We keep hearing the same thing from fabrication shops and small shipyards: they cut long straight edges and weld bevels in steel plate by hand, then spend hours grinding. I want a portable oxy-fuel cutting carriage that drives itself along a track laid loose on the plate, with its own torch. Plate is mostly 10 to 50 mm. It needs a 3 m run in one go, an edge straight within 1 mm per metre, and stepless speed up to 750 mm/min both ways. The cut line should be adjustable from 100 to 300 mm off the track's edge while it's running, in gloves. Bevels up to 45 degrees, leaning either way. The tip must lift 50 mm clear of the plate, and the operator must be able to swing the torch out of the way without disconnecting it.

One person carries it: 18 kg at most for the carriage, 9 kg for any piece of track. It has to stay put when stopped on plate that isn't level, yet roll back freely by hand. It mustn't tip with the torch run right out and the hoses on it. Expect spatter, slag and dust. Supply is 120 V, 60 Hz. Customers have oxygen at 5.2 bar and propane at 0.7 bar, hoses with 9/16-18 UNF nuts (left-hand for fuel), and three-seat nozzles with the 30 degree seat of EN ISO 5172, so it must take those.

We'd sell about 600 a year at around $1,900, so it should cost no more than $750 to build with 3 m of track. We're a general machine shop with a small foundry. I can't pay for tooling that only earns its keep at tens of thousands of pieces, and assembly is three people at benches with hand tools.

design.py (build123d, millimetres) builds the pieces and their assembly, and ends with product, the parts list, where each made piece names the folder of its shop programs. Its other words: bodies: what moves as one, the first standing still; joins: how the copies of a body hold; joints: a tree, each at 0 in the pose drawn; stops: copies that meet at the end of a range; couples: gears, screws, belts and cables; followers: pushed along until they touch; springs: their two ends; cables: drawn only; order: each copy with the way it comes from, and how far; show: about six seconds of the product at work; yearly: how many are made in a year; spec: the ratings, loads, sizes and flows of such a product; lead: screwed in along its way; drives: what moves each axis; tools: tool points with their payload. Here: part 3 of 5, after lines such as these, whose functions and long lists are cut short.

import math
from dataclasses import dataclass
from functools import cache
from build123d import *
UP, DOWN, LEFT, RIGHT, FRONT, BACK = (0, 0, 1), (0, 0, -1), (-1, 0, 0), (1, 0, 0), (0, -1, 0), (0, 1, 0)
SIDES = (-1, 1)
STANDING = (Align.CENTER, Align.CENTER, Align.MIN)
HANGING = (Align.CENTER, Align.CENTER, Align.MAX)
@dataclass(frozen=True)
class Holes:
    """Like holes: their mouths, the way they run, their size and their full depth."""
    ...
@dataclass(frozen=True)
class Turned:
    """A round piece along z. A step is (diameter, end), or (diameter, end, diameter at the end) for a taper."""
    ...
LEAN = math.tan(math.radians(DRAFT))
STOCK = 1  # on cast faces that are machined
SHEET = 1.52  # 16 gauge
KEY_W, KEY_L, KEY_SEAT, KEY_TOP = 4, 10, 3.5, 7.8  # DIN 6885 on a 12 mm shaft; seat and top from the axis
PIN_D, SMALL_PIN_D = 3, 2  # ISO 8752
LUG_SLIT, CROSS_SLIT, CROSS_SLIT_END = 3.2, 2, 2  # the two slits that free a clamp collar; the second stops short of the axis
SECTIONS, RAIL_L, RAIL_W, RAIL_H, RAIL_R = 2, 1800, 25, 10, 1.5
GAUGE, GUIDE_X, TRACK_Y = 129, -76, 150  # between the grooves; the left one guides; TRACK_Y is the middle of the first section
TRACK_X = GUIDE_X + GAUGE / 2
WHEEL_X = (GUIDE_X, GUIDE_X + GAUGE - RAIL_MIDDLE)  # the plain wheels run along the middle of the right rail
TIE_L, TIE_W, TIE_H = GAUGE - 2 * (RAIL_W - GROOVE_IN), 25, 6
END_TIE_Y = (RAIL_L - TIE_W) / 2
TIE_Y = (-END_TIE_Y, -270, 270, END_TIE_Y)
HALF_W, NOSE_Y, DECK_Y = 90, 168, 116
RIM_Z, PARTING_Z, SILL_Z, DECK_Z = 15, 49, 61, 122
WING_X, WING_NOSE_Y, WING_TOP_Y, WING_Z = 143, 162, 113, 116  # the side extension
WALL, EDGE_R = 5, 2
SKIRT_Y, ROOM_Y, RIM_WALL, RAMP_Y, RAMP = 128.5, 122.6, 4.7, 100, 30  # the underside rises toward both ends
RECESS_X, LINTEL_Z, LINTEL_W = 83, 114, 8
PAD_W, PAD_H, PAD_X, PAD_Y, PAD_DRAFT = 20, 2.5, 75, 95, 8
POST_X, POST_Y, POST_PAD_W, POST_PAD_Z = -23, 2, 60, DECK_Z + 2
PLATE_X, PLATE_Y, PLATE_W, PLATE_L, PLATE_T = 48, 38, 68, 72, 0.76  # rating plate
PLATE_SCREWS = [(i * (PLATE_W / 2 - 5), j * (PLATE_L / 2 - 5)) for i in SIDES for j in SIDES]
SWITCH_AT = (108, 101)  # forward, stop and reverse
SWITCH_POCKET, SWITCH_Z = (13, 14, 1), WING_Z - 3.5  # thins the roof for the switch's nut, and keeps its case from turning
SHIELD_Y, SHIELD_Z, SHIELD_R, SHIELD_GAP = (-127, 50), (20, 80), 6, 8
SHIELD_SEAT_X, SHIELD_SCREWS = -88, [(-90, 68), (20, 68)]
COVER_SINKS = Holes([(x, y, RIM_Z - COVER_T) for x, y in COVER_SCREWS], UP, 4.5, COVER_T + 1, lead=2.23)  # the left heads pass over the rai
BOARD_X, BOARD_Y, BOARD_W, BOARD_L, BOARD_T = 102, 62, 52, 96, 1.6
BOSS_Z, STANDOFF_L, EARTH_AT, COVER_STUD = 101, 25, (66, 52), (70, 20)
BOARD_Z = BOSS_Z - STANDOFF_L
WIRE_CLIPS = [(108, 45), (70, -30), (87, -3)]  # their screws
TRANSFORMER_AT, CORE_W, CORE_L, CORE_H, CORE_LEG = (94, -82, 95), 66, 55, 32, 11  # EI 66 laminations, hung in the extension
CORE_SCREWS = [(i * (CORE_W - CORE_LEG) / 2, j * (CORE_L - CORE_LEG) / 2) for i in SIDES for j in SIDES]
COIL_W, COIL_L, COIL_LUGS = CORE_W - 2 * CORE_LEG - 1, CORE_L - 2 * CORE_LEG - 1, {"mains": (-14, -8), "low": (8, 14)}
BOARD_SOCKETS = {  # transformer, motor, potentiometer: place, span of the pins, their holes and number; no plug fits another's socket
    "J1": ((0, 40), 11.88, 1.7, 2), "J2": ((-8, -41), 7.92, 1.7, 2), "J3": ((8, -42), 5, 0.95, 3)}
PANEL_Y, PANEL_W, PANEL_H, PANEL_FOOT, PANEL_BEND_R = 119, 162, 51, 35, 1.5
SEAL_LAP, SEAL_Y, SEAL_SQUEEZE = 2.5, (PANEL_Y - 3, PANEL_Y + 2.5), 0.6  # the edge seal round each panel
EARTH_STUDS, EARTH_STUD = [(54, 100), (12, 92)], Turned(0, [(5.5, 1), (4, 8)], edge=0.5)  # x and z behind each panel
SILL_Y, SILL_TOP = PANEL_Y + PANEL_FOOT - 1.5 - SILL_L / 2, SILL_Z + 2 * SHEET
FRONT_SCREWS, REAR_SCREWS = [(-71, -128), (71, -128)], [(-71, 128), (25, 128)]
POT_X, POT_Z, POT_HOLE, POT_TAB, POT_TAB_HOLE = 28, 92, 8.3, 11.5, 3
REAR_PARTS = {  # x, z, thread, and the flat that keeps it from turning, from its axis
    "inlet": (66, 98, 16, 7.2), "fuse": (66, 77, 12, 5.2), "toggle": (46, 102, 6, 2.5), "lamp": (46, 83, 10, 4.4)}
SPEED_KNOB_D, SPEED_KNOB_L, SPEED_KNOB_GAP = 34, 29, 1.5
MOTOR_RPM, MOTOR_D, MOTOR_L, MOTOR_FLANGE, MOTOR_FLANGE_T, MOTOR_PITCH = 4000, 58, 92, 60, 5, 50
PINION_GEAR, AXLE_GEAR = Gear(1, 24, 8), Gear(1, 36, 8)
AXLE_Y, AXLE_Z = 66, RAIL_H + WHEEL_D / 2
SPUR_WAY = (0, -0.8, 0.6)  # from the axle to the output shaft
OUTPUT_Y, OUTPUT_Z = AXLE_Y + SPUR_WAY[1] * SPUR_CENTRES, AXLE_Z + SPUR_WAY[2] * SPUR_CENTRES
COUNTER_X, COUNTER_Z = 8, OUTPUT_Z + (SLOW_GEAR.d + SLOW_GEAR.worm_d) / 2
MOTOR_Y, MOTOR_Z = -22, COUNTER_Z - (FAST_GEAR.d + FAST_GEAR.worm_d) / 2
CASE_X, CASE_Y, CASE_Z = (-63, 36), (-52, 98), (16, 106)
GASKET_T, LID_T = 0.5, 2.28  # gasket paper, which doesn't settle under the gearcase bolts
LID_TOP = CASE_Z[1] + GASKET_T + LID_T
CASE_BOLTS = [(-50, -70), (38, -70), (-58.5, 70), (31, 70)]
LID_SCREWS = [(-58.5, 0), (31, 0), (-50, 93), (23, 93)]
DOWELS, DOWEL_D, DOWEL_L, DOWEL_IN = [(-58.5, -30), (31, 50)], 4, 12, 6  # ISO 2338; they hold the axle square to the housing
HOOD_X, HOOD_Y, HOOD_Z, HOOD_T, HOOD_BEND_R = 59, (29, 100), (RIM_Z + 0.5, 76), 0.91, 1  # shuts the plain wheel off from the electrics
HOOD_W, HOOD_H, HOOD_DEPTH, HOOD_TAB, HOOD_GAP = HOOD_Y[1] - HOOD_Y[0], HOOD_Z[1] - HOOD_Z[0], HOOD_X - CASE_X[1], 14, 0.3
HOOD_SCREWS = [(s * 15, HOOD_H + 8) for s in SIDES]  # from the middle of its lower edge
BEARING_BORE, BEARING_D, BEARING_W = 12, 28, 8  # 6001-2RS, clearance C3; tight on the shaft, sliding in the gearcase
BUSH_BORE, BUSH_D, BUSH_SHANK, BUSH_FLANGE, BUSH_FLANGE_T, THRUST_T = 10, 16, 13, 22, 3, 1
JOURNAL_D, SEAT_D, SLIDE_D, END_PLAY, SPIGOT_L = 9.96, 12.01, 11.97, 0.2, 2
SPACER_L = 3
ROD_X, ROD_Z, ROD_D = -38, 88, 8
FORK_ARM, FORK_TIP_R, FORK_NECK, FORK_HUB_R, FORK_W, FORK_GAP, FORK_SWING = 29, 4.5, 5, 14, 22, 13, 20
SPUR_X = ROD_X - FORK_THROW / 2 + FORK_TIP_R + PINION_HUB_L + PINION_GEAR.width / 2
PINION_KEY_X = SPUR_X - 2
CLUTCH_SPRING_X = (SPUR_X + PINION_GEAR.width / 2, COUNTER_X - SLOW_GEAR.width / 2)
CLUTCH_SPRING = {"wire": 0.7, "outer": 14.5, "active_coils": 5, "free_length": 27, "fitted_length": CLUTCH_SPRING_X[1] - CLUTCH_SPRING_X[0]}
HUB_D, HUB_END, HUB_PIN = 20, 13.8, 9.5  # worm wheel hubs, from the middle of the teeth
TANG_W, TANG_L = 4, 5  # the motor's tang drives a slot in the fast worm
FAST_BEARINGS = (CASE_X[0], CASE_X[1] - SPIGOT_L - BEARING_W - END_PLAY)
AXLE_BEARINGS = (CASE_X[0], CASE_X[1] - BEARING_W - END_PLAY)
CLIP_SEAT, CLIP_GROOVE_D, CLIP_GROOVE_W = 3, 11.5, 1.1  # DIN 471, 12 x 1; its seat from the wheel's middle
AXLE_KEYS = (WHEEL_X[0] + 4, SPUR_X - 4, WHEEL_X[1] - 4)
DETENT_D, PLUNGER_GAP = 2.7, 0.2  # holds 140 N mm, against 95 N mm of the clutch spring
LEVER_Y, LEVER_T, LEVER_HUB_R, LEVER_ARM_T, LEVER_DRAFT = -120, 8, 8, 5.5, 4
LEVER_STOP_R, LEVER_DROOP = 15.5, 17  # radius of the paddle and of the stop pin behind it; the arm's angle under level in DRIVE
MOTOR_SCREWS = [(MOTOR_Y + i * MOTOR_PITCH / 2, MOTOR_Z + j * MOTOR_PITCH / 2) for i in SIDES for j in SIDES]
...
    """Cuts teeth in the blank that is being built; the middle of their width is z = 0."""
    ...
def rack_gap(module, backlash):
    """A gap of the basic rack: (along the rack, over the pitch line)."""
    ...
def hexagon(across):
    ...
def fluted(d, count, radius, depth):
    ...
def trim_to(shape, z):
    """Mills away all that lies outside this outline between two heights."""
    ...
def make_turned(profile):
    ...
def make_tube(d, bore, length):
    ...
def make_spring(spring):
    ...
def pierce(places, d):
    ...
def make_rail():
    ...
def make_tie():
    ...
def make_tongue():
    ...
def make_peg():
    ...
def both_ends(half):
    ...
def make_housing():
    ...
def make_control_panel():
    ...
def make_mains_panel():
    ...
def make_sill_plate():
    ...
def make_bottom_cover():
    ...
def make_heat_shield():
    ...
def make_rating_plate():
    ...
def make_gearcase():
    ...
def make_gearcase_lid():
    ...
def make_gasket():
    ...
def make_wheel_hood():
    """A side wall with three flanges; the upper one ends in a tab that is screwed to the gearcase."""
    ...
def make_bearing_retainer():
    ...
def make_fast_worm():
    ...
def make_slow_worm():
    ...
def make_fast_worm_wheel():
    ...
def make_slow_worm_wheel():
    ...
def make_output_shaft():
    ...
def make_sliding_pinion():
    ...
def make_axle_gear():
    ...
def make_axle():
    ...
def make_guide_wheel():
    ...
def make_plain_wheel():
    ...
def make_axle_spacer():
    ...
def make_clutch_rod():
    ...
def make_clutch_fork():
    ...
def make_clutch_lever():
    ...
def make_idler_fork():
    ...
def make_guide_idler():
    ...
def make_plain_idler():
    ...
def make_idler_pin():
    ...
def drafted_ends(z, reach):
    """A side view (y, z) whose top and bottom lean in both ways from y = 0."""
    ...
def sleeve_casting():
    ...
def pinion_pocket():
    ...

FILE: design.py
def make_arm_sleeve():
    with BuildPart() as sleeve:
        add(sleeve_casting())
        split(bisect_by=Plane.XY.offset(COLUMN_Z[0]))
        with BuildSketch(Plane.YZ):
            with Locations((0, GUIDE_Z)):
                RectangleRounded(BAR_W + GUIDE_PLAY, BAR_W + GUIDE_PLAY, BAR_R)
        extrude(amount=2 * END_BLOCK_X[1], both=True, mode=Mode.SUBTRACT)
        extrude(pinion_pocket(), PINION_BOX_X[0] - PINION_POCKET_END, mode=Mode.SUBTRACT)
        drill(*SLEEVE_UNDER_HOLES, *SLEEVE_TOP_HOLES, CLAMP_SEAT, *SLEEVE_JIG_HOLES)
        block((-COLUMN_W, COLUMN_W), (CROSS_SLIT_END, COLUMN_W), (CLAMP_SLIT_Z, CLAMP_SLIT_Z + CROSS_SLIT), Mode.SUBTRACT)
        block((-LUG_SLIT / 2, LUG_SLIT / 2), (0, COLUMN_W), (COLUMN_Z[0], CLAMP_SLIT_Z + CROSS_SLIT / 2), Mode.SUBTRACT)
    return sleeve.part


def rack_groove():
    """It runs out at the right end, and stops short of the bracket's bolt."""
    with BuildSketch(Plane.XZ.offset(-RACK_BED_Y)) as sketch:
        with Locations(((BAR_X[0] + CROSS_BAR.end) / 2, 0)):
            SlotCenterToCenter(CROSS_BAR.end - BAR_X[0], RACK_GROOVE_W)
    return sketch.sketch


def stop_slot():
    with BuildSketch(Plane.XZ.offset(-BAR_W / 2)) as sketch:
        with Locations((sum(STOP_SLOT_X) / 2, 0)):
            SlotOverall(STOP_SLOT_X[1] - STOP_SLOT_X[0], STOP_SLOT_W)
    return sketch.sketch


def make_cross_bar():
    with BuildPart() as bar:
        with BuildSketch(Plane.YZ):
            RectangleRounded(BAR_W, BAR_W, BAR_R)
        extrude(amount=CROSS_BAR.end, both=True)
        spigots = CROSS_BAR.corners() + CROSS_BAR.corners(inside=True)[::-1]
        revolve(outline([(x, r) for r, x in spigots]), Axis.X, mode=Mode.INTERSECT)
        extrude(rack_groove(), BAR_W, mode=Mode.SUBTRACT)
        extrude(stop_slot(), STOP_SLOT_DEPTH, mode=Mode.SUBTRACT)
        drill(BAR_TAPS, BAR_BOLT_HOLES)
    return bar.part


def make_feed_rack():
    with BuildPart() as rack:
        block(FEED_RACK_X, (FEED_TIP_Y, RACK_BED_Y), (-FEED_RACK_W / 2, FEED_RACK_W / 2))
        gap = outline([(x, -h) for x, h in rack_gap(FEED_GEAR.module, FEED_GEAR.backlash)])
        cutter = extrude(gap, FEED_RACK_W, dir=UP, mode=Mode.PRIVATE)
        with Locations(*[(FEED_X + k * FEED_GEAR.pitch, FEED_PITCH_Y, -FEED_RACK_W / 2) for k in FEED_GAPS]):
            add(cutter, mode=Mode.SUBTRACT)
        drill(FEED_RACK_HOLES)
    return rack.part


def spindle_hole():
    with BuildSketch() as sketch:
        Circle(SPINDLE_SEAT_D / 2)
        with Locations((SPINDLE_FLAT + 0.02, 0)):
            Rectangle(SPINDLE_SEAT_D, SPINDLE_SEAT_D, align=(Align.MIN, Align.CENTER), mode=Mode.SUBTRACT)
    return sketch.sketch


def make_feed_pinion():
    with BuildPart() as pinion:
        turn(FEED_PINION)
        hob(FEED_GEAR)
        extrude(spindle_hole(), FEED_GEAR.width, both=True, mode=Mode.SUBTRACT)
    return pinion.part


def make_feed_spindle():
    with BuildPart() as spindle:
        turn(FEED_SPINDLE)
        block((SPINDLE_FLAT, SPINDLE_SEAT_D), (-SPINDLE_SEAT_D, SPINDLE_SEAT_D), (FEED_SPINDLE.steps[1][1], FEED_SPINDLE.steps[2][1]), Mode.SUBTRACT)
        drill(FEED_PIN_HOLE)
    return spindle.part


@cache
def knob_casting():
    under, rim, hub = KNOB_L - KNOB_T, KNOB_D / 2, KNOB_HUB_D / 2
    (count, radius, depth), (hollow_r, hollow_depth) = KNOB_LOBES, KNOB_HOLLOW
    crown_r = (rim ** 2 + KNOB_CROWN ** 2) / (2 * KNOB_CROWN)
    hollow = [(hub + (under + hollow_depth + STOCK) * LEAN, under + hollow_depth), (hollow_r - 1, under + hollow_depth)]
    with BuildPart() as casting:
        for rise in (0, KNOB_T + 1):
            with BuildSketch(Plane.XY.offset(under + rise).rotated((0, 0, 180 / count))) as lobes:
                Circle(rim - rise * LEAN)
                with PolarLocations(rim + radius - depth, count):
                    Circle(radius + rise * LEAN, mode=Mode.SUBTRACT)
                fillet([v for v in lobes.vertices() if math.hypot(v.X, v.Y) > rim - 1], KNOB_LOBE_R - rise * LEAN)
        loft(ruled=True)
        with BuildSketch(Plane.XZ):
            with BuildLine():
                crown = CenterArc((0, KNOB_L - crown_r), crown_r, 90, -math.degrees(math.asin((rim + 1) / crown_r)))
                Polyline(crown @ 1, (rim + 1, 0), (0, 0), crown @ 0)
            make_face()
        revolve(axis=Axis.Z, mode=Mode.INTERSECT)
        fillet(casting.faces().sort_by(Axis.Z)[-1].outer_wire().edges(), KNOB_EDGE_R)
        Cylinder(hollow_r + 1, under + hollow_depth + 1, align=STANDING, mode=Mode.SUBTRACT)
        with BuildSketch(Plane.XZ) as section:  # the hub, and the hollow round it
            top = under + hollow_depth + 1
            Polygon((0, -STOCK), (hub, -STOCK), *hollow, (hollow_r, under), (hollow_r + 1, under), (hollow_r + 1, top), (0, top), align=None)
            fillet([section.vertices().sort_by_distance(corner)[0] for corner in hollow], EDGE_R)
        revolve(axis=Axis.Z)
    return casting.part


def make_lobed_knob():
    with BuildPart() as knob:
        add(knob_casting())
        split(bisect_by=Plane.XY)
        drill(KNOB_BORE, KNOB_PIN_HOLE)
    return knob.part


@cache
def bracket_casting():
    front, end, z = -EAR_T - STOCK, BRACKET_X[1] + 1.5 * STOCK, (-WEB_H / 2, WEB_H / 2)
    with BuildPart() as casting:
        add(cast_block((BRACKET_X[0], end), (1 - EAR_T, BRACKET_BACK), z, 1.5))
        add(cast_block((0, BRACKET_X[0] + 6), (2 - EAR_T, STOCK), (z[0] + 2, z[1] - 2), 1.5))
        cast_ear(0, (front, STOCK))
    return casting.part

def make_bevel_bracket():
    with BuildPart() as bracket:
        add(bracket_casting())
        block((-EAR_D, BRACKET_X[1]), (-EAR_T, EAR_D), (-EAR_D, EAR_D), Mode.INTERSECT)
        block((-EAR_D, BRACKET_X[0] - 0.5), (0, EAR_D), (-EAR_D, EAR_D), Mode.SUBTRACT)
        block((0, BRACKET_X[1]), (BRACKET_SLIT_Y, EAR_D), (-BRACKET_SLIT / 2, BRACKET_SLIT / 2), Mode.SUBTRACT)
        drill(PIVOT_HOLE, BRACKET_SOCKET, *BRACKET_SEATS, BRACKET_BOLT_HOLE)
    return bracket.part


def make_bevel_stud():
    with BuildPart() as stud:
        turn(BEVEL_STUD)
        drill(STUD_PIN_HOLE)
    return stud.part


def holder_core(prints=0):
    with BuildPart() as core:
        with Locations((0, 0, sum(HOLDER_Z) / 2)):
            Cylinder(HOLDER_CORE_D / 2, HOLDER_Z[1] - HOLDER_Z[0] + 4 * STOCK + 2 * prints)
    return core.part


@cache
def holder_casting():
    low, high = HOLDER_Z[0] - 2 * STOCK, HOLDER_Z[1] + 2 * STOCK
    with BuildPart() as casting:
        with Locations((0, 0, low)):
            Cylinder(HOLDER_D / 2, high - low, align=STANDING)
        for z in ((CROSS_SLIT_Z[0] + 0.5, high + 5), (low - 5, CROSS_SLIT_Z[1] + CROSS_SLIT - 0.5)):
            add(cast_block((-LUG_W / 2, LUG_W / 2), (-LUG_FRONT, 1), z, 1))
        add(cast_block((-HOLDER_PAD[0] / 2, HOLDER_PAD[0] / 2), (-HOLDER_PAD[1], 1), LUG_Z[::-1], 1))
        add(cast_block((-SPINE_W / 2, SPINE_W / 2), (-1, SPINE_Y), (low - 8, high + 8), 3))
        add(cast_block((LIFT_BOX_X[0] - 2 * STOCK, LIFT_BOX_X[1] + 2 * STOCK), (-1, LIFT_BOX_Y), (LIFT_Z - LIFT_BOX_H / 2, LIFT_Z + LIFT_BOX_H / 2), 4))
        add(cast_block((0, EAR_X), (-STOCK, HOLDER_EAR_T - 1), (-WEB_H / 2, WEB_H / 2), EDGE_R))
        cast_ear(EAR_X, (-STOCK, HOLDER_EAR_T))
        extrude(drafted_ends((low, high), LIFT_BOX_Y + 5), 2 * EAR_X, both=True, mode=Mode.INTERSECT)
        add(holder_core(), mode=Mode.SUBTRACT)
    return casting.part


def make_torch_holder():
    far = 2 * EAR_X
    with BuildPart() as holder:
        add(holder_casting())
        block((LIFT_BOX_X[0], far), (-far, far), HOLDER_Z, Mode.INTERSECT)
        block((EAR_FACE_X, far), (-far, 0), HOLDER_Z, Mode.SUBTRACT)
        drill(HOLDER_BORE, *HOLDER_LEFT_HOLES, LIFT_WASHER_SEAT, EAR_TAP)
        block((-RACK_WAY_W / 2, RACK_WAY_W / 2), (0, RACK_WAY_TO), HOLDER_Z, Mode.SUBTRACT)
        for z, end in zip(CROSS_SLIT_Z, reversed(HOLDER_Z)):  # two slits free each clamp collar
            block((-HOLDER_D, HOLDER_D), (-far, -CROSS_SLIT_END), (z, z + CROSS_SLIT), Mode.SUBTRACT)
            block((-LUG_SLIT / 2, LUG_SLIT / 2), (-far, 0), (z + CROSS_SLIT / 2, end), Mode.SUBTRACT)
    return holder.part


def make_lift_pinion():
    with BuildPart() as pinion:
        turn(LIFT_PINION)
        hob(LIFT_GEAR)
        drill(LIFT_PIN_HOLE)
    return pinion.part


# ================================================================ torch
def make_lift_rack():
    with BuildPart() as rack:
        block((-LIFT_RACK_W / 2, LIFT_RACK_W / 2), (BARREL_FLAT, LIFT_TIP_Y), LIFT_RACK_Z)
        gap = outline([(h, z) for z, h in rack_gap(LIFT_GEAR.module, LIFT_GEAR.backlash)], Plane.YZ)
        cutter = extrude(gap, LIFT_RACK_W, dir=RIGHT, mode=Mode.PRIVATE)
        with Locations(*[(-LIFT_RACK_W / 2, LIFT_TIP_Y - LIFT_GEAR.module, LIFT_Z - TORCH_Z + k * LIFT_GEAR.pitch) for k in LIFT_GAPS]):
            add(cutter, mode=Mode.SUBTRACT)
        drill(LIFT_RACK_HOLE)
    return rack.part


def make_barrel():
    with BuildPart() as barrel:
        with BuildSketch(Plane.XY.offset(BARREL_Z[0])):
            Circle(BARREL_D / 2)
            Circle(BARREL_D / 2 - BARREL_WALL, mode=Mode.SUBTRACT)
        extrude(amount=BARREL_Z[1] - BARREL_Z[0])
        block((-BARREL_D, BARREL_D), (BARREL_FLAT, BARREL_D), BARREL_Z, Mode.SUBTRACT)
        drill(BARREL_PILOT, BARREL_HOLE, BARREL_VENTS)
    return barrel.part


def valve_body_outline():
    """Round at the two inlets, and cut off square to each needle valve."""
    root, way = NEEDLES[1]
    mouth = root + way * NEEDLE_MOUTH
    half = [(BODY_W / 2, INLET_Y - INLET_R), (BODY_W / 2, mouth.Y - (BODY_W / 2 - mouth.X) * way.X / way.Y), (mouth.X - (BODY_BACK - mouth.Y) * way.Y / way.X, BODY_BACK)]
    with BuildSketch() as sketch:
        add(outline(both_ends(half)))
        fillet(sketch.vertices().group_by(Axis.Y)[0], INLET_R)
    return sketch.sketch


def inlet_bosses():
    with BuildSketch() as sketch:
        with Locations(*[(s * INLET_X, INLET_Y) for s in SIDES]):
            Circle(INLET_R)
    return sketch.sketch


def make_valve_body():
    with BuildPart() as body:
        extrude(valve_body_outline(), BODY_H, dir=UP)
        extrude(inlet_bosses(), INLET_Z)
        with BuildSketch(Plane.XZ):
            RectangleRounded(BODY_W + 0.2, 2 * INLET_Z, BODY_EDGE_R, align=(Align.CENTER, Align.MIN))
        extrude(amount=BODY_W, both=True, mode=Mode.INTERSECT)
        Cylinder(NECK_D / 2, -BARREL_Z[1], align=HANGING)
        Cylinder(PLUG_IN_D / 2, -BODY_SPIGOT_Z, align=HANGING)
        drill(*BODY_TOP_HOLES, *BODY_UNDER_HOLES, *NEEDLE_HOLES[0], *NEEDLE_HOLES[1], *BODY_JIG_HOLES)
    return body.part


def make_gallery_plug():
    return make_turned(GALLERY_PLUG)


def make_oxygen_nipple():
    with BuildPart() as nipple:
        turn(NIPPLE)
        drill(CHECK_SOCKET)
    return nipple.part


def make_fuel_nipple():
    """As the oxygen nipple, with a left-hand thread."""
    return make_oxygen_nipple()


def make_cutting_tube():
    return make_tube(CUTTING_TUBE_D, CUTTING_TUBE_D - 2 * TUBE_WALL, TUBE_Z[1] - TUBE_Z[0])


def make_preheat_tube():
    return make_tube(PREHEAT_TUBE_D, PREHEAT_TUBE_D - 2 * TUBE_WALL, TUBE_Z[1] - TUBE_Z[0])


def make_needle():
    with BuildPart() as needle:
        turn(NEEDLE)
        drill(NEEDLE_PIN_HOLE)
    return needle.part


def make_gland():
    with BuildPart() as gland:
        turn(GLAND)
        trim_to(hexagon(GLAND_AF), (0, GLAND.end))
    return gland.part


def make_handwheel():
    with BuildPart() as wheel:
        turn(HANDWHEEL)
        trim_to(fluted(HANDWHEEL_D, *HANDWHEEL_FLUTES), (0, HANDWHEEL_T))
        drill(HANDWHEEL_PIN_HOLE)
    return wheel.part


def make_bonnet():
    with BuildPart() as bonnet:
        turn(BONNET)
        trim_to(hexagon(BONNET_AF), (0, BONNET.end))
    return bonnet.part


def make_poppet():
    with BuildPart() as poppet:
        turn(POPPET)
        drill(POPPET_PIN_HOLE)
    return poppet.part


def make_poppet_spring():
    return make_spring(POPPET_SPRING)


def make_clutch_spring():
    return make_spring(CLUTCH_SPRING)


def cutting_lever_outline():
    neck = [(CAM_W / 2, HEEL_Z[0]), (CAM_W / 2, CAM_TOP), (THUMB_NECK / 2, 2 * CAM_TOP), (THUMB_NECK / 2, THUMB_TOP - THUMB_L / 2)]
    with BuildSketch(Plane.XZ) as sketch:
        add(outline(both_ends(neck)))
        with Locations((0, THUMB_TOP - THUMB_L / 2)):
            SlotOverall(THUMB_L, THUMB_W, rotation=90)
        fillet([v for v in sketch.vertices() if math.isclose(abs(v.X), THUMB_NECK / 2)], 3.5)
    return sketch.sketch


def make_cutting_lever():
    """Upright, its long flat holds the poppet open; folded back, its short flat lets the spring shut it."""
    with BuildPart() as lever:
        extrude(cutting_lever_outline(), CAM_SHUT, both=True)
        split(bisect_by=Plane.XY.offset(-CAM_OPEN))
        fillet(lever.edges().group_by(Axis.Z)[0].sort_by(Axis.Y)[-1], CAM_R)
        block((-CAM_W / 2, CAM_W / 2), (HEEL_Y, -CAM_SHUT), HEEL_Z)
        block((-CAM_W, CAM_W), (HEEL_FACE_Y, 0), (HEEL_Z[0], -CAM_OPEN), Mode.SUBTRACT)
        block((-THUMB_W, THUMB_W), (THUMB_T - CAM_SHUT, CAM_SHUT), (CAM_TOP, THUMB_TOP), Mode.SUBTRACT)
        block((-CAM_SLOT / 2, CAM_SLOT / 2), (HEEL_Y, CAM_SHUT), (HEEL_Z[0], CAM_STOP), Mode.SUBTRACT)
        drill(CAM_PIN_HOLE)
    return lever.part


def make_torch_head():
    with BuildPart() as head:
        turn(TORCH_HEAD)
        for side in SIDES:
            block((side * HEAD_AF / 2, side * HEAD_AF), (-HEAD_AF, HEAD_AF), HEAD_FLAT_Z, Mode.SUBTRACT)
        drill(*HEAD_SOCKETS, *HEAD_PORTS, HEAD_TAP)
    return head.part


def make_tip_nut():
    with BuildPart() as nut:
        turn(TIP_NUT)
        trim_to(hexagon(TIP_NUT_AF), (TIP_NUT.start, TIP_NUT.end))
        with Locations(*TIP_NUT_THREAD.at):
            Cylinder(TIP_NUT_THREAD.d / 2, TIP_NUT_THREAD.depth, align=HANGING, mode=Mode.SUBTRACT)
    return nut.part


# ================================================================ bought parts
HEADS = {  # diameter (across flats on a hexagon) and height
    "ISO4762": {3: (5.5, 3), 4: (7, 4), 5: (8.5, 5)}, "ISO7380": {3: (5.7, 1.65), 4: (7.6, 2.2), 5: (9.5, 2.75)},
    "ISO7045": {3: (5.6, 2.4), 4: (8, 3.1), 5: (9.5, 3.7)}, "ISO10642": {3: (6.72, 1.86), 4: (8.96, 2.48)}, "ISO4017": {5: (8, 3.5)}}
HEX_KEYS = {"ISO4762": {3: 2.5, 4: 3, 5: 4}, "ISO7380": {3: 2, 4: 2.5, 5: 3}, "ISO10642": {3: 2, 4: 2.5}, "ISO4026": {4: 2, 5: 2.5}}


def make_screw(standard, d, length):
    across, height = HEADS.get(standard, {}).get(d, (d, 0))
    top = 0 if standard == "ISO10642" else height
    with BuildPart() as screw:
        Cylinder(d / 2, length, align=HANGING)
        chamfer(screw.edges().sort_by(Axis.Z)[0], 0.12 * d)
        if standard == "ISO4017":
            extrude(hexagon(across), height)
        elif standard == "ISO10642":
            Cone(d / 2, across / 2, height, align=HANGING)
        elif height:
            Cylinder(across / 2, height, align=STANDING)
            fillet(screw.edges().sort_by(Axis.Z)[-1], height * {"ISO4762": 0.1, "ISO7380": 0.85, "ISO7045": 0.55}[standard])
        if standard in HEX_KEYS:
            extrude(Pos(0, 0, top) * hexagon(HEX_KEYS[standard][d]), -0.55 * (height or d), mode=Mode.SUBTRACT)
        elif standard == "ISO7045":
            with Locations(*[Pos(0, 0, top) * Rot(0, 0, angle) for angle in (0, 90)]):
                Box(0.9 * d, 0.2 * d, 0.5 * height, align=HANGING, mode=Mode.SUBTRACT)
    return screw.part


def make_nut(d, across, height, collar=0):
    with BuildPart() as nut:
        extrude(hexagon(across), height)
        if collar:
            Cylinder(0.45 * across, height + collar, align=STANDING)
        Hole(d / 2)
    return nut.part


def make_wing_screw(d, length, span, height, boss):
    """DIN 316."""
    lobe = 0.165 * span
    with BuildPart() as screw:
        Cone(boss / 2, boss / 2 - 1, height / 2, align=STANDING)
        with BuildSketch(Plane.XZ):
            for side in SIDES:
                centre = (side * (span / 2 - lobe), height - lobe)
                with Locations(centre):
                    Circle(lobe)
                web = [(side * d / 2, 1), (centre[0] + side * 0.5 * lobe, centre[1] - 0.8 * lobe), (centre[0] - side * 0.8 * lobe, centre[1] + 0.5 * lobe), (side, 0.45 * height)]
                Polygon(*web[::side], align=None)
        extrude(amount=d / 4, both=True)
        Cylinder(d / 2, length, align=HANGING)
    return screw.part


def make_clip(groove, d, thickness, mouth):
    with BuildPart() as clip:
        add(make_tube(d, groove, thickness))
        block((0, d), (-mouth / 2, mouth / 2), (0, thickness), Mode.SUBTRACT)
    return clip.part


def make_spring_pin(d, length):
    """Its middle is the origin."""
    with BuildPart() as pin:
        turn(Turned(-length / 2, [(d, length / 2)], [(0.6 * d, length / 2)], edge=0.08 * d))
        block((-0.06 * d, 0.06 * d), (-d, 0), (-length, length), Mode.SUBTRACT)
    return pin.part


def make_key():
    with BuildPart() as key:
        with BuildSketch():
            SlotOverall(KEY_L, KEY_W)
        extrude(amount=KEY_W)
    return key.part


def make_flanged_bush(shank):
    return make_turned(Turned(-shank, [(BUSH_D, 0), (BUSH_FLANGE, BUSH_FLANGE_T)], [(BUSH_BORE, BUSH_FLANGE_T)]))


def make_o_ring(bore):
    with BuildPart() as ring:
        Torus((bore + RING_CORD) / 2, RING_CORD / 2)
    return ring.part


def make_tip_core():
    """Preheat oxygen leaves six jets, takes up the fuel as it crosses the lower groove, and mixes with it on the way to the slots."""
    with BuildPart() as core:
        turn(TIP_CORE)
        drill(TIP_THROAT, TIP_ORIFICE, OXYGEN_JETS, MIXING_HOLES)
        with BuildSketch(Plane.XY.offset(TIP_END)):
            with PolarLocations(SPLINE_D / 2, FLAME_SLOTS):
                Rectangle(2 * SLOT_DEPTH, SLOT_W)
        extrude(amount=SPLINE_TOP + 1 - TIP_END, mode=Mode.SUBTRACT)
    return core.part


def make_check_body():
    """A bar across the outlet stops the ball; the light spring that returns it is left out."""
    under_ball = CHECK_BALL_Z - CHECK_BALL_D / 2
    with BuildPart() as body:
        turn(CHECK_BODY)
        block((-3.5, 3.5), (-0.5, 0.5), (under_ball - 1.2, under_ball))
    return body.part


def make_check_ball():
    with BuildPart() as ball:
        Sphere(CHECK_BALL_D / 2)
    return ball.part


def make_panel_seal():
    """A rubber channel round three edges of a panel, whose back bears on the housing."""
    half = [(HALF_W - RIM_WALL - (z - RIM_Z) * LEAN + SEAL_SQUEEZE, z) for z in (SILL_Z, LINTEL_Z + SEAL_SQUEEZE)]
    across, top = (-PANEL_W / 2, PANEL_W / 2), SILL_Z + PANEL_H
    with BuildPart() as seal:
        extrude(outline(both_ends(half), Plane.XZ.offset(-SEAL_Y[0])), SEAL_Y[1] - SEAL_Y[0], dir=BACK)
        block((across[0] + SEAL_LAP, across[1] - SEAL_LAP), SEAL_Y, (SILL_Z, top - SEAL_LAP), Mode.SUBTRACT)
        block(across, (PANEL_Y - SHEET, PANEL_Y), (SILL_Z, top), Mode.SUBTRACT)
        block(across, (PANEL_Y - SHEET, SEAL_Y[1]), (SILL_Z, SILL_Z + SHEET + PANEL_BEND_R), Mode.SUBTRACT)
    return seal.part


def make_clip_band():
    r, b = CLIP_D / 2 + CLIP_T / 2, CLIP_BEND + CLIP_T / 2  # to the middle of the band: the loop, the upper leg's bend
    zl, zu = r + CLIP_T / 2, 1.5 * CLIP_T + 0.2
    fall = math.asin((zl - zu - b) / (r + b))
    xb = (r + b) * math.cos(fall)
    deg = math.degrees(fall)
    with BuildPart() as band:
        with BuildLine(Plane.XZ) as path:
            Line((CLIP_END, CLIP_T / 2), (0, CLIP_T / 2))
            CenterArc((0, zl), r, -90, -270 - deg)
            CenterArc((xb, zu + b), b, 180 - deg, 90 + deg)
            Line((xb, zu), (CLIP_END, zu))
        with BuildSketch(Plane(origin=(CLIP_END, 0, CLIP_T / 2), x_dir=(0, 1, 0), z_dir=(-1, 0, 0))):
            Rectangle(CLIP_W, CLIP_T)
        sweep(path=path.line)
        with Locations((CLIP_HX, 0)):
            Cylinder(CLIP_HOLE / 2, 10, mode=Mode.SUBTRACT)
        fillet(band.edges().filter_by(Axis.Z).group_by(Axis.X)[-1], 0.4 * CLIP_W)  # the legs' rounded ends
    return band.part


def make_gib_screw():
    up = (Align.CENTER, Align.CENTER, Align.MIN)
    with BuildPart() as screw:
        with Locations((0, 0, GIB_OUT)):
            Cylinder(GIB_D / 2, GIB_L - GIB_OUT, align=up)
        chamfer(screw.edges().filter_by(GeomType.CIRCLE), 0.6 * GIB_PITCH)
        with Locations((0, 0, GIB_OUT)):
            Cylinder(GIB_TIP / 2, GIB_IN, align=up, mode=Mode.SUBTRACT)
        with BuildSketch(Plane.XY.offset(GIB_L)):
            RegularPolygon(GIB_KEY / 2, 6, major_radius=False)
        extrude(amount=-GIB_SOCKET, mode=Mode.SUBTRACT)
    return screw.part


def make_gib_tip():
    with BuildPart() as tip:
        Cylinder(GIB_TIP / 2, GIB_OUT + GIB_IN, align=(Align.CENTER, Align.CENTER, Align.MIN))
        chamfer(tip.edges().sort_by(Axis.Z)[0], 0.08 * GIB_TIP)
    return tip.part


def make_spark_lighter():
    """Two sprung legs with finger rests, a coil behind them and a hood over the flint."""
    corners = [Vector(x, y, z + LIGHTER_D / 2) for x, y, z, _ in LIGHTER]
    x, y, height = LIGHTER_HOOD
    with BuildPart() as lighter:
        block(x, y, (0, height))
        fillet(lighter.edges().filter_by(Axis.Y).group_by(Axis.Z)[-1], 3)
        offset(amount=-0.8, openings=lighter.faces().sort_by(Axis.Y)[0])
        with BuildLine() as path:
            last = corners[0]
            for before, corner, after, (*_, radius) in zip(corners, corners[1:], corners[2:], LIGHTER[1:]):
                way_in, way_out = (corner - before).normalized(), (after - corner).normalized()
                leg = radius * math.tan(math.radians(way_in.get_angle(way_out) / 2))
                Line(last, corner - way_in * leg)
                last = corner + way_out * leg
                TangentArc(corner - way_in * leg, last, tangent=way_in)
            Line(last, corners[-1])
        with BuildSketch(Plane(corners[0], z_dir=corners[1] - corners[0])):
            Circle(LIGHTER_D / 2 - 0.05)
        sweep(path=path.wire())
    return lighter.part


def make_ball_plunger_body():
    r = BALL_PLUNGER_NOSE / 2
    lip = 0.12 * r
    mouth = math.sqrt(r * r - max(0, r - BALL_PLUNGER_S - lip) ** 2) + 0.02
    with BuildPart() as body:
        with Locations((0, 0, -BALL_PLUNGER_L / 2)):
            Cylinder(BALL_PLUNGER_D / 2, BALL_PLUNGER_L)
        chamfer(body.edges().filter_by(GeomType.CIRCLE), 0.08 * BALL_PLUNGER_D)
        with Locations((0, 0, -lip / 2)):
            Cylinder(mouth, lip, mode=Mode.SUBTRACT)  # rolled in, keeps the ball
        with Locations((0, 0, -lip - 0.3 * BALL_PLUNGER_L)):
            Cylinder(r + 0.05, 0.6 * BALL_PLUNGER_L, mode=Mode.SUBTRACT)  # room for the spring
        if BALL_PLUNGER_SLOT:
            with Locations((0, 0, BALL_PLUNGER_DEEP / 2 - BALL_PLUNGER_L)):
                Box(2 * BALL_PLUNGER_D, BALL_PLUNGER_SLOT, BALL_PLUNGER_DEEP, mode=Mode.SUBTRACT)
        else:
            with BuildSketch(Plane.XY.offset(-BALL_PLUNGER_L)):
                RegularPolygon(BALL_PLUNGER_HEX / 2, 6, major_radius=False)
            extrude(amount=BALL_PLUNGER_DEEP, mode=Mode.SUBTRACT)
    return body.part


def make_ball_plunger_ball():
    with BuildPart() as ball:
        with Locations((0, 0, BALL_PLUNGER_S - BALL_PLUNGER_NOSE / 2)):
            Sphere(BALL_PLUNGER_NOSE / 2)
    return ball.part


def make_potentiometer_body():
    with BuildPart() as body:
        with Locations((0, 0, -POTENTIOMETER_DEPTH / 2)):
            Cylinder(POTENTIOMETER_D / 2, POTENTIOMETER_DEPTH)
        fillet(body.edges().sort_by(Axis.Z)[0], 0.8)
        with Locations((0, -POTENTIOMETER_REACH / 2 + 2.5, -2.6)):  # the track's board, with the lugs riveted on
            Box(3 * POTENTIOMETER_LUG - 1, POTENTIOMETER_REACH - 5, 1.4)
        with Locations(*[(x, -POTENTIOMETER_REACH / 2, -3.55) for x in (-POTENTIOMETER_LUG, 0, POTENTIOMETER_LUG)]):
            Box(2.2, POTENTIOMETER_REACH, 0.5)
        with Locations(*[(x, 1 - POTENTIOMETER_REACH, -3.55) for x in (-POTENTIOMETER_LUG, 0, POTENTIOMETER_LUG)]):
            Cylinder(0.6, 1, mode=Mode.SUBTRACT)
        for x in POTENTIOMETER_REAR_LUGS:  # lugs of the built-in switch
            with Locations((x, 0, -POTENTIOMETER_DEPTH - 2.5)):
                Box(2.2, 0.5, 5)
        with Locations((0, 0, POTENTIOMETER_BUSH_L / 2)):
            Cylinder(POTENTIOMETER_BUSH / 2, POTENTIOMETER_BUSH_L)
        chamfer(body.edges().sort_by(Axis.Z)[-1], 0.3)
        with Locations((POTENTIOMETER_TAB_Y, 0, 0.5)):
            Box(0.9, 2.4, 2)  # bent from the front plate
        with Locations((0, 0, -1.5)):
            Cylinder(POTENTIOMETER_SHAFT / 2 + 0.06, POTENTIOMETER_BUSH_L + 2, align=(Align.CENTER, Align.CENTER, Align.MIN), mode=Mode.SUBTRACT)
    return body.part


def make_potentiometer_shaft():
    with BuildPart() as shaft:
        with Locations((0, 0, POTENTIOMETER_LEN / 2 - 0.7)):
            Cylinder(POTENTIOMETER_SHAFT / 2, POTENTIOMETER_LEN + 1.4)
        chamfer(shaft.edges().sort_by(Axis.Z)[-1], 0.5)
        for thick, length in POTENTIOMETER_FLATS:
            with Locations((0, thick - POTENTIOMETER_SHAFT / 2 + 5, POTENTIOMETER_LEN - length / 2)):
                Box(10, 10, length, mode=Mode.SUBTRACT)
        for teeth in POTENTIOMETER_SPLINES:
            with Locations((0, 0, POTENTIOMETER_LEN - POTENTIOMETER_SPLINE_L / 2)):
                Box(1, 10, POTENTIOMETER_SPLINE_L, mode=Mode.SUBTRACT)  # the split lets the knob spring on
                with PolarLocations(POTENTIOMETER_SHAFT / 2, teeth, start_angle=180 / teeth):
                    Box(0.5, 0.4, POTENTIOMETER_SPLINE_L, mode=Mode.SUBTRACT)
    return shaft.part


def make_potentiometer_nut():
    with BuildPart() as nut:
        with BuildSketch(Plane.XY.offset(POTENTIOMETER_PANEL)):
            Circle(POTENTIOMETER_NUT / 2 + 0.8)  # washer
        extrude(amount=0.5)
        with BuildSketch(Plane.XY.offset(POTENTIOMETER_PANEL + 0.5)):
            RegularPolygon(POTENTIOMETER_NUT / 2, 6, major_radius=False)
        extrude(amount=2)
        with Locations((0, 0, POTENTIOMETER_PANEL)):
            Cylinder(POTENTIOMETER_BUSH / 2 + 0.03, 10, mode=Mode.SUBTRACT)
    return nut.part


def make_hexagon_standoff_male_standoff():
    up, down = (Align.CENTER, Align.CENTER, Align.MIN), (Align.CENTER, Align.CENTER, Align.MAX)
    with BuildPart() as standoff:
        Cylinder(0.59 * HEXAGON_STANDOFF_MALE_AF, HEXAGON_STANDOFF_MALE_L, align=up)
        chamfer(standoff.edges().filter_by(GeomType.CIRCLE), 0.08 * HEXAGON_STANDOFF_MALE_AF)  # turned ends, which cut the hexagon's corners
        with BuildSketch():
            RegularPolygon(HEXAGON_STANDOFF_MALE_AF / 2, 6, major_radius=False, rotation=30)
        extrude(amount=HEXAGON_STANDOFF_MALE_L, mode=Mode.INTERSECT)
        with Locations((0, 0, HEXAGON_STANDOFF_MALE_L)):
            Cylinder(HEXAGON_STANDOFF_MALE_M / 2, HEXAGON_STANDOFF_MALE_DEPTH, align=down, mode=Mode.SUBTRACT)  # female thread, at its major diameter
        Cylinder(HEXAGON_STANDOFF_MALE_M / 2 - 0.65 * HEXAGON_STANDOFF_MALE_PITCH, 1.5 * HEXAGON_STANDOFF_MALE_PITCH, align=down)  # undercut
        with Locations((0, 0, -1.5 * HEXAGON_STANDOFF_MALE_PITCH)):
            Cylinder(HEXAGON_STANDOFF_MALE_M / 2, HEXAGON_STANDOFF_MALE_STUD - 1.5 * HEXAGON_STANDOFF_MALE_PITCH, align=down)  # stud
        chamfer(standoff.edges().group_by(Axis.Z)[0], 0.6 * HEXAGON_STANDOFF_MALE_PITCH)
    return standoff.part

def make_ring_terminal_terminal():
    with BuildPart() as terminal:
        with BuildSketch():
            Circle(RING_TERMINAL_B / 2)
            with Locations((RING_TERMINAL_F / 2 - 0.1, 0)):
                Rectangle(RING_TERMINAL_F - 0.2, 0.85 * RING_TERMINAL_BARREL)  # the neck, which runs into the barrel
            Circle(RING_TERMINAL_HOLE / 2, mode=Mode.SUBTRACT)
        extrude(amount=RING_TERMINAL_T)
        with BuildSketch(Plane.YZ.offset(RING_TERMINAL_F - 0.8)):
            with Locations((0, RING_TERMINAL_BARREL / 2)):
                Circle(RING_TERMINAL_BARREL / 2)
                Circle(RING_TERMINAL_BARREL / 2 - RING_TERMINAL_T, mode=Mode.SUBTRACT)
        extrude(amount=RING_TERMINAL_BARRELL)
    return terminal.part


def make_ring_terminal_sleeve():
    with BuildPart() as sleeve:
        with BuildSketch(Plane.YZ.offset(RING_TERMINAL_F)):
            with Locations((0, RING_TERMINAL_BARREL / 2)):
                Circle(RING_TERMINAL_SLEEVE / 2)
                Circle(RING_TERMINAL_BARREL / 2 + 0.03, mode=Mode.SUBTRACT)
        extrude(amount=RING_TERMINAL_H)
        fillet(sleeve.edges().filter_by(GeomType.CIRCLE).group_by(Axis.X)[-1].sort_by(SortBy.RADIUS)[-1], 0.2)
    return sleeve.part


def make_motor_stator():
    """Flange, spigot, magnet tube and brush holders; the flange's face is z = 0."""
    with BuildPart() as stator:
        turn(Turned(-SPIGOT_L, [(BEARING_D - 0.04, 0), (MOTOR_D, MOTOR_L - 20), (MOTOR_D - 6, MOTOR_L)]))
        with BuildSketch():
            RectangleRounded(MOTOR_FLANGE, MOTOR_FLANGE, 5)
            pierce([(y - MOTOR_Y, z - MOTOR_Z) for y, z in MOTOR_SCREWS], 4.5)
        extrude(amount=MOTOR_FLANGE_T)
        with Locations(aim((0, 0, MOTOR_L - 11), BACK)):
            Cylinder(6, MOTOR_D)
        turn(Turned(-SPIGOT_L, [(22, 0), (8.06, 9), (39, MOTOR_L - 9), (8.06, MOTOR_L - 1.9)], edge=0.01), Mode.SUBTRACT)
    return stator.part


def make_motor_rotor():
    """Shaft with its tang, armature and commutator."""
    tip = 0.5 - SPIGOT_L - TANG_L
    with BuildPart() as rotor:
        turn(Turned(tip, [(8, 9.1), (12, 12), (30, 18), (38, 62), (30, 68), (20, MOTOR_L - 9.1), (8, MOTOR_L - 2)]))
        for side in SIDES:
            block((-5, 5), (side * (TANG_W / 2 - 0.02), side * 5), (tip, 0.5 - SPIGOT_L), Mode.SUBTRACT)
    return rotor.part


def make_transformer():
    """A stack of laminations, whose upper face is z = 0, and a bobbin with four solder lugs."""
    with BuildPart() as transformer:
        with BuildSketch():
            Rectangle(CORE_W, CORE_L)
            pierce(CORE_SCREWS, 4.5)
        extrude(amount=-CORE_H)
        with BuildSketch(Plane.XZ):
            with Locations((0, -CORE_H / 2)):
                RectangleRounded(COIL_W, CORE_H + 2 * CORE_LEG, CORE_LEG - 3)
        extrude(amount=COIL_L / 2, both=True)
        with Locations(*[aim((x, COIL_L / 2, CORE_LEG / 2), BACK) for pair in COIL_LUGS.values() for x in pair]):
            Cylinder(1, LUG_L, align=STANDING)
    return transformer.part


def make_panel_part(name, profile, lugs):
    """A round part for a panel whose back is z = 0, with a flat on its thread and solder lugs behind."""
    d, flat = REAR_PARTS[name][2:]
    with BuildPart() as part:
        turn(profile)
        block((-d, d), (-d, -flat), (0, profile.end) if name in ("inlet", "toggle") else (profile.start, SHEET), Mode.SUBTRACT)
        with Locations(*[(x, y, profile.start) for x, y in lugs]):
            Cylinder(1, LUG_L, align=HANGING)
    return part.part


def make_inlet():
    with BuildPart() as inlet:
        add(make_panel_part("inlet", INLET, INLET_LUGS))
        Cylinder(6.6, INLET.end, align=STANDING, mode=Mode.SUBTRACT)
        with Locations(*INLET_LUGS):
            Cylinder(1, 8, align=STANDING)
    return inlet.part


def make_lead_connector():
    with BuildPart() as plug:
        turn(Turned(5, [(18.5, 15), (16, 29), (16, 32, 11), (11, LEAD_CONNECTOR_L)]))
        Cylinder(8, INLET.end, align=STANDING, mode=Mode.SUBTRACT)
        with BuildSketch(Plane.XY.offset(1)):
            Circle(6.5)
            pierce(INLET_LUGS, 2)
        extrude(amount=INLET.end)
    return plug.part


def make_toggle_body(width, lugs):
    with BuildPart() as body:
        Box(width, 13.2, -TOGGLE.start, align=HANGING)
        add(make_panel_part("toggle", TOGGLE, lugs))
        with Locations((0, 0, TOGGLE_PIVOT - 2.2)):
            Cylinder(2.2, 9, align=STANDING, mode=Mode.SUBTRACT)
    return body.part


def make_toggle_lever():
    with BuildPart() as lever:
        Sphere(2.15)
        Cone(1, 1.5, 12.5, align=STANDING)
    return lever.part


def make_board_socket(name):
    _, span, hole, pins = BOARD_SOCKETS[name]
    with BuildPart() as socket:
        Box(span + 4, 5 * hole, 3.2, align=STANDING)
        block((-span / 2, span / 2), (1.9 * hole, 2.5 * hole), (3.2, 9.4))  # the key and latch
        with GridLocations(span / (pins - 1), 1, pins, 1):
            Box(0.65 * hole, 0.65 * hole, 10, align=STANDING)
    return socket.part


def make_harness_plug(name):
    _, span, hole, pins = BOARD_SOCKETS[name]
    with BuildPart() as plug:
        block((-span / 2 - 2, span / 2 + 2), (-1.9 * hole, 1.9 * hole), (3.2, HARNESS_PLUG_H))
        with GridLocations(span / (pins - 1), 1, pins, 1):
            Box(0.65 * hole, 0.65 * hole, 10, align=STANDING, mode=Mode.SUBTRACT)
    return plug.part


def plug_pins(mode=Mode.ADD):
    """NEMA 5-15."""
    with Locations(*[(side * 12.7 / 2, -4) for side in SIDES]):
        Box(1.52, 6.35, 17.5, align=STANDING, mode=mode)
    with Locations((0, 11.9 - 4)):
        Cylinder(4.75 / 2, 20.6, align=STANDING, mode=mode)


def make_mains_plug():
    with BuildPart() as plug:
        turn(MAINS_PLUG)
        plug_pins()
    return plug.part


def make_extension_socket():
    with BuildPart() as socket:
        turn(EXTENSION_SOCKET)
        block((-14.5, 14.5), (-7, 7), (EXTENSION_SOCKET.span(3)[0] - 1, EXTENSION_SOCKET.end - 0.5))  # the cord clamp
        with Locations(*[aim((x, 6.5, z), BACK) for x, z in CORD_CLAMP_SCREWS]):
            add(make_screw("ISO7045", 3, 2))
        drill(Holes([(x, 16, z) for x, z in SOCKET_SCREWS], FRONT, 7, 6, "flat"))
        plug_pins(Mode.SUBTRACT)
    return socket.part


def make_hose_nut():
    with BuildPart() as nut:
        extrude(Pos(0, 0, HOSE_NUT_Z) * hexagon(17), HOSE_NUT_H)
        top = HOSE_NUT_Z + HOSE_NUT_H
        turn(Turned(HOSE_NUT_Z, [(19.4, top)], [(HOSE_THREAD_D, NIPPLE.end + 3), (9.1, top)], edge=0.8), Mode.INTERSECT)
    return nut.part


# ================================================================ places
SECTION_AT = [Pos(0, TRACK_Y + k * RAIL_L, 0) for k in range(SECTIONS)]
MESH_ANGLE = math.degrees(math.atan2(-SPUR_WAY[1], SPUR_WAY[2]))
AXLE_PHASE = (MESH_ANGLE - (180 - MESH_ANGLE) * PINION_GEAR.teeth / AXLE_GEAR.teeth + 180 / AXLE_GEAR.teeth) % (360 / AXLE_GEAR.teeth)
ON_AXLE = aim((0, AXLE_Y, AXLE_Z), RIGHT, UP) * Rot(0, 0, AXLE_PHASE)
ON_OUTPUT = aim((0, OUTPUT_Y, OUTPUT_Z), RIGHT, UP)
ON_MOTOR = aim((0, MOTOR_Y, MOTOR_Z), RIGHT, UP)
ON_COUNTER = aim((COUNTER_X, 0, COUNTER_Z), BACK, DOWN)
ON_FORK = aim((ROD_X, OUTPUT_Y, ROD_Z), FRONT, RIGHT) * Rot(0, 0, -FORK_SWING / 2)
ON_LEVER = aim((ROD_X, LEVER_Y, ROD_Z), FRONT, RIGHT) * Rot(0, 0, LEVER_DROOP)
ON_ROD = aim((ROD_X, 0, ROD_Z), BACK, ON_FORK.y_axis.direction)
ON_PLUNGER = aim((ROD_X - FORK_HUB_R - PLUNGER_GAP, OUTPUT_Y, ROD_Z), RIGHT)
BALL_SUNK = BALL_PLUNGER_S - PLUNGER_GAP - (BALL_PLUNGER_NOSE - math.sqrt(BALL_PLUNGER_NOSE ** 2 - DETENT_D ** 2)) / 2  # while it sits in a detent
BEARING_AT = [*[ON_MOTOR * Pos(0, 0, x) for x in FAST_BEARINGS], *[ON_AXLE * Pos(0, 0, x) for x in AXLE_BEARINGS]]
BUSH_AT = [aim((CASE_X[0], OUTPUT_Y, OUTPUT_Z), LEFT), aim((CASE_X[1], OUTPUT_Y, OUTPUT_Z), RIGHT),
           aim((COUNTER_X, CASE_Y[0], COUNTER_Z), FRONT), aim((COUNTER_X, CASE_Y[1], COUNTER_Z), BACK)]
IDLER_AT = [aim((x, IDLER_Y, IDLER_Z), RIGHT, UP) for x in WHEEL_X]
ON_POT = aim((POT_X, SHEET - PANEL_Y, POT_Z), FRONT, RIGHT)
ON_SPEED_KNOB = aim((POT_X, -PANEL_Y - SPEED_KNOB_GAP, POT_Z), FRONT, UP)
ON_REAR = {name: aim((x, PANEL_Y - SHEET, z), BACK, LEFT) for name, (x, z, *_) in REAR_PARTS.items()}
ON_SWITCH = Pos(*SWITCH_AT, SWITCH_Z)
ON_HOOD = aim((HOOD_X, sum(HOOD_Y) / 2, HOOD_Z[0]), LEFT, FRONT)
CLIP_AT = [aim((x - CLIP_HX, y, BOSS_Z), DOWN, RIGHT) for x, y in WIRE_CLIPS]
ON_TRANSFORMER = Pos(*TRANSFORMER_AT)
ON_BOARD = Pos(BOARD_X, BOARD_Y, BOARD_Z) * Rot(0, 180, 0)
ON_SOCKET = {name: ON_BOARD * Pos(x, y, BOARD_T) for name, ((x, y), *_) in BOARD_SOCKETS.items()}
EARTH_STUD_AT = [aim((x, end * (PANEL_Y - SHEET), z), (0, -end, 0), way) for (x, z), end, way in zip(EARTH_STUDS, SIDES, (DOWN, RIGHT))]
EARTH_STUD_AT.append(aim((*COVER_STUD, RIM_Z), UP, BACK))
STUD_WASHER_AT = [at * Pos(0, 0, EARTH_STUD.steps[0][1]) for at in EARTH_STUD_AT]
TERMINAL_AT = [aim((*EARTH_AT, BOSS_Z), DOWN, BACK), *[at * Pos(0, 0, STUD_WASHER_T) for at in STUD_WASHER_AT]]  # housing, both panels, bottom cover
ON_PLUG = aim(PLUG_AT, PLUG_WAY, Vector(UP).cross(Vector(PLUG_WAY)))
ON_POST = Pos(POST_X, POST_Y, POST_PAD_Z)
ARM = Pos(POST_X, POST_Y, BAR_Z) * Rot(0, 0, SWIVEL)
ON_CLAMP = ARM * aim(CLAMP_SCREW, LEFT, UP)
GIB_AT = [ARM * Pos(STOP_X, s * GIB_Y, BAR_W / 2) for s in SIDES]
ON_SPINDLE = ARM * aim((FEED_X, FEED_Y, 0), UP, FRONT)
BRACKET = ARM * Pos(PIVOT_X, TORCH_Y, 0)
ON_STUD = BRACKET * aim((0, 0, 0), FRONT, UP)
HOLDER = ARM * Pos(TORCH_X, TORCH_Y, 0)
ON_LIFT = HOLDER * aim((0, LIFT_Y, LIFT_Z), RIGHT, FRONT)
KNOB_AT = [ON_SPINDLE * Pos(0, 0, FEED_KNOB_Z), ON_STUD * Pos(0, 0, STUD_KNOB_Z), ON_LIFT * aim((0, 0, LIFT_KNOB_X), DOWN, RIGHT)]
FRICTION_AT = [ON_SPINDLE * aim((0, 0, PINION_BOX_Z[0]), DOWN), ON_LIFT * Pos(0, 0, LIFT_BOX_X[1])]
TORCH = HOLDER * Pos(0, 0, TORCH_Z)
NIPPLE_AT = [TORCH * Pos(s * INLET_X, INLET_Y, INLET_Z) for s in SIDES]
GLAND_AT = [TORCH * aim(root + way * NEEDLE_MOUTH, way, UP) for root, way in NEEDLES]
NEEDLE_AT = [TORCH * aim(root + way * (NEEDLE_SEAT + NEEDLE_OPEN), way, UP) for root, way in NEEDLES]
ON_POPPET, ON_CAM, ON_HEAD = (TORCH * Pos(0, 0, z) for z in (POPPET_Z, CAM_PIN_Z, HEAD_Z))
STOP_SCREW_AT = [ARM * aim(POST_SCREW_WAY * (POST_GROOVE_D / 2 + 8.3) + (0, 0, POST_SCREW_Z), POST_SCREW_WAY), ARM * aim((STOP_X, END_BLOCK_W / 2, 0), BACK)]


def across(z):
    """The place of a cross pin or key at z on a shaft."""
    return aim((0, 0, z), RIGHT, UP)


if __name__ == "__main__":
    rail, tie, tongue, peg = make_rail(), make_tie(), make_tongue(), make_peg()
    inner_ring, outer_ring = make_tube(17.1, BEARING_BORE, BEARING_W), make_tube(BEARING_D, 17.7, BEARING_W)
    bush, thrust_washer, retainer, spacer, key = make_flanged_bush(BUSH_SHANK), make_tube(15.8, 10.1, THRUST_T), make_bearing_retainer(), make_axle_spacer(), make_key()
    long_pin, short_pin, small_pin = make_spring_pin(PIN_D, 20), make_spring_pin(PIN_D, 12), make_spring_pin(SMALL_PIN_D, 10)
    circlip, rod_clip, idler_clip = make_clip(CLIP_GROOVE_D, 15.4, 1, 3.3), make_clip(6, 12, 0.7, 5.2), make_clip(5, 11, 0.7, 4.1)
    button_m4, button_m3 = make_screw("ISO7380", 4, 8), make_screw("ISO7380", 3, 6)
    idler_fork, idler_pin, knob = make_idler_fork(), make_idler_pin(), make_lobed_knob()
    needle, gland, handwheel, o_ring = make_needle(), make_gland(), make_handwheel(), make_o_ring(RING_GROOVE_D)
    assembly = Compound(children=[
        *[at * Pos(TRACK_X, 0, 0) * Rot(0, 0, angle) * Pos(-GAUGE / 2, 0, 0) * rail for at in SECTION_AT for angle in (0, 180)],  # Rail
        *[at * Pos(TRACK_X, y, 0) * tie for at in SECTION_AT for y in TIE_Y],  # Tie
        *[at * Pos(TRACK_X, RAIL_L / 2, TIE_H) * tongue for at in SECTION_AT],  # Tongue
        *[at * Pos(TRACK_X, -END_TIE_Y, TIE_H) * peg for at in SECTION_AT],  # Peg
        make_housing(),  # Housing-1
        make_control_panel(),  # Control panel-1
        make_mains_panel(),  # Mains panel-1
        *[Rot(0, 0, angle) * make_panel_seal() for angle in (180, 0)],  # Panel seal
        Pos(0, 0, SILL_Z + SHEET) * make_sill_plate(),  # Sill plate-1
        *[Pos(x, y, SILL_TOP if y < 0 else SILL_Z + SHEET) * make_screw("ISO7380", 4, 10) for x, y in FRONT_SCREWS + REAR_SCREWS],  # Panel screw
        make_bottom_cover(),  # Bottom cover-1
        *[aim(at, DOWN) * make_screw("ISO10642", 4, 10) for at in COVER_SINKS.at],  # Cover screw
        aim((SHIELD_SEAT_X - SHIELD_GAP - SHEET, 0, 0), RIGHT, BACK) * make_heat_shield(),  # Heat shield-1
        *[aim((SHIELD_SEAT_X, y, z), LEFT) * make_tube(8, 4.3, SHIELD_GAP) for y, z in SHIELD_SCREWS],  # Shield spacer
        *[aim((SHIELD_SEAT_X - SHIELD_GAP - SHEET, y, z), LEFT) * make_screw("ISO7380", 4, 16) for y, z in SHIELD_SCREWS],  # Shield screw
        Pos(PLATE_X, PLATE_Y, DECK_Z) * make_rating_plate(),  # Rating plate-1
        *[Pos(PLATE_X + x, PLATE_Y + y, DECK_Z + PLATE_T) * button_m3 for x, y in PLATE_SCREWS],  # Plate screw
        *[Pos(i * PAD_X, j * PAD_Y, DECK_Z + PAD_H) * make_screw("ISO7045", 5, 8) for i in SIDES for j in SIDES],  # Pad screw
        Pos(0, 0, WING_Z) * make_spark_lighter(),  # Spark lighter-1
        make_gearcase(),  # Gearcase-1
        Pos(0, 0, CASE_Z[1]) * make_gasket(),  # Gasket-1
        Pos(0, 0, CASE_Z[1] + GASKET_T) * make_gearcase_lid(),  # Gearcase lid-1
        *[Pos(x, y, LID_TOP) * make_screw("ISO7380", 4, 10) for x, y in LID_SCREWS],  # Lid screw
        *[Pos(x, y, BOLT_SEAT_Z) * make_screw("ISO4762", 5, 20) for x, y in CASE_BOLTS],  # Gearcase bolt
        *[Pos(x, y, CASE_Z[1] - DOWEL_IN) * make_turned(Turned(0, [(DOWEL_D, DOWEL_L)])) for x, y in DOWELS],  # Dowel
        ON_HOOD * make_wheel_hood(),  # Wheel hood-1
        *[ON_HOOD * aim((x, y, HOOD_DEPTH - HOOD_T), DOWN) * make_screw("ISO7380", 4, 6) for x, y in HOOD_SCREWS],  # Hood screw
        ON_MOTOR * Pos(0, 0, CASE_X[1]) * make_motor_stator(),  # Motor stator-1
        ON_MOTOR * Pos(0, 0, CASE_X[1]) * make_motor_rotor(),  # Motor rotor-1
        *[aim((CASE_X[1] + MOTOR_FLANGE_T, y, z), RIGHT) * make_screw("ISO4762", 4, 12) for y, z in MOTOR_SCREWS],  # Motor screw
        ON_MOTOR * Pos(0, 0, COUNTER_X) * make_fast_worm(),  # Fast worm-1
        ON_COUNTER * aim((0, 0, MOTOR_Y), DOWN, RIGHT) * make_fast_worm_wheel(),  # Fast worm wheel-1
        ON_COUNTER * Pos(0, 0, OUTPUT_Y) * make_slow_worm(),  # Slow worm-1
        ON_OUTPUT * Pos(0, 0, COUNTER_X) * make_slow_worm_wheel(),  # Slow worm wheel-1
        ON_OUTPUT * make_output_shaft(),  # Output shaft-1
        ON_OUTPUT * Pos(0, 0, SPUR_X) * make_sliding_pinion(),  # Sliding pinion-1
        ON_OUTPUT * Pos(0, 0, CLUTCH_SPRING_X[0]) * make_clutch_spring(),  # Clutch spring-1
        ON_AXLE * make_axle(),  # Axle-1
        ON_AXLE * Pos(0, 0, SPUR_X) * make_axle_gear(),  # Axle gear-1
        ON_AXLE * Pos(0, 0, WHEEL_X[0]) * make_guide_wheel(),  # Guide wheel-1
        ON_AXLE * aim((0, 0, WHEEL_X[1]), DOWN, RIGHT) * make_plain_wheel(),  # Plain wheel-1
        *[ON_AXLE * Pos(0, 0, x) * spacer for x in (CASE_X[0] + BEARING_W, CASE_X[0] - SPACER_L, CASE_X[1])],  # Axle spacer
        *[ON_AXLE * Pos(0, 0, x) * circlip for x in (WHEEL_X[0] - CLIP_SEAT - 1, WHEEL_X[1] + CLIP_SEAT)],  # Circlip
        *[at * across(x) * Pos(0, 0, KEY_SEAT) * key for at, x in [*[(ON_AXLE, x) for x in AXLE_KEYS], (ON_OUTPUT, PINION_KEY_X)]],  # Key
        *[at * inner_ring for at in BEARING_AT],  # Bearing inner ring
        *[at * outer_ring for at in BEARING_AT],  # Bearing outer ring
        *[aim((x, y, z), (side, 0, 0), BACK) * retainer for x, y, z, side in RETAINERS],  # Bearing retainer
        *[aim((x + side * SHEET, y, z), (side, 0, 0)) * button_m4 for x, y, z, side in RETAINER_SCREWS],  # Retainer screw
        *[at * bush for at in BUSH_AT],  # Shaft bush
        *[at * Pos(0, 0, -BUSH_SHANK - THRUST_T) * thrust_washer for at in BUSH_AT],  # Thrust washer
        ON_ROD * make_clutch_rod(),  # Clutch rod-1
        ON_FORK * make_clutch_fork(),  # Clutch fork-1
        ON_LEVER * make_clutch_lever(),  # Clutch lever-1
        *[aim((ROD_X, y, ROD_Z), BACK, RIGHT) * rod_clip for y in (CASE_Y[0] - 0.85, CASE_Y[1] + 0.15)],  # Rod clip
        *[at * short_pin for at in (ON_ROD * across(LEVER_Y - LEVER_T / 2), ON_LEVER * Pos(-LEVER_STOP_R, 0, 2.5))],  # Lever pin
        *[at * long_pin for at in (ON_COUNTER * across(MOTOR_Y - HUB_PIN), ON_OUTPUT * across(COUNTER_X + HUB_PIN), ON_ROD * across(OUTPUT_Y))],  # Drive pin
        ON_PLUNGER * make_ball_plunger_body(),  # Plunger body-1
        ON_PLUNGER * Pos(0, 0, -BALL_SUNK) * make_ball_plunger_ball(),  # Plunger ball-1
        *[Pos(x, IDLER_Y, IDLER_Z) * idler_fork for x in WHEEL_X],  # Idler fork
        IDLER_AT[0] * make_guide_idler(),  # Guide idler-1
        IDLER_AT[1] * make_plain_idler(),  # Plain idler-1
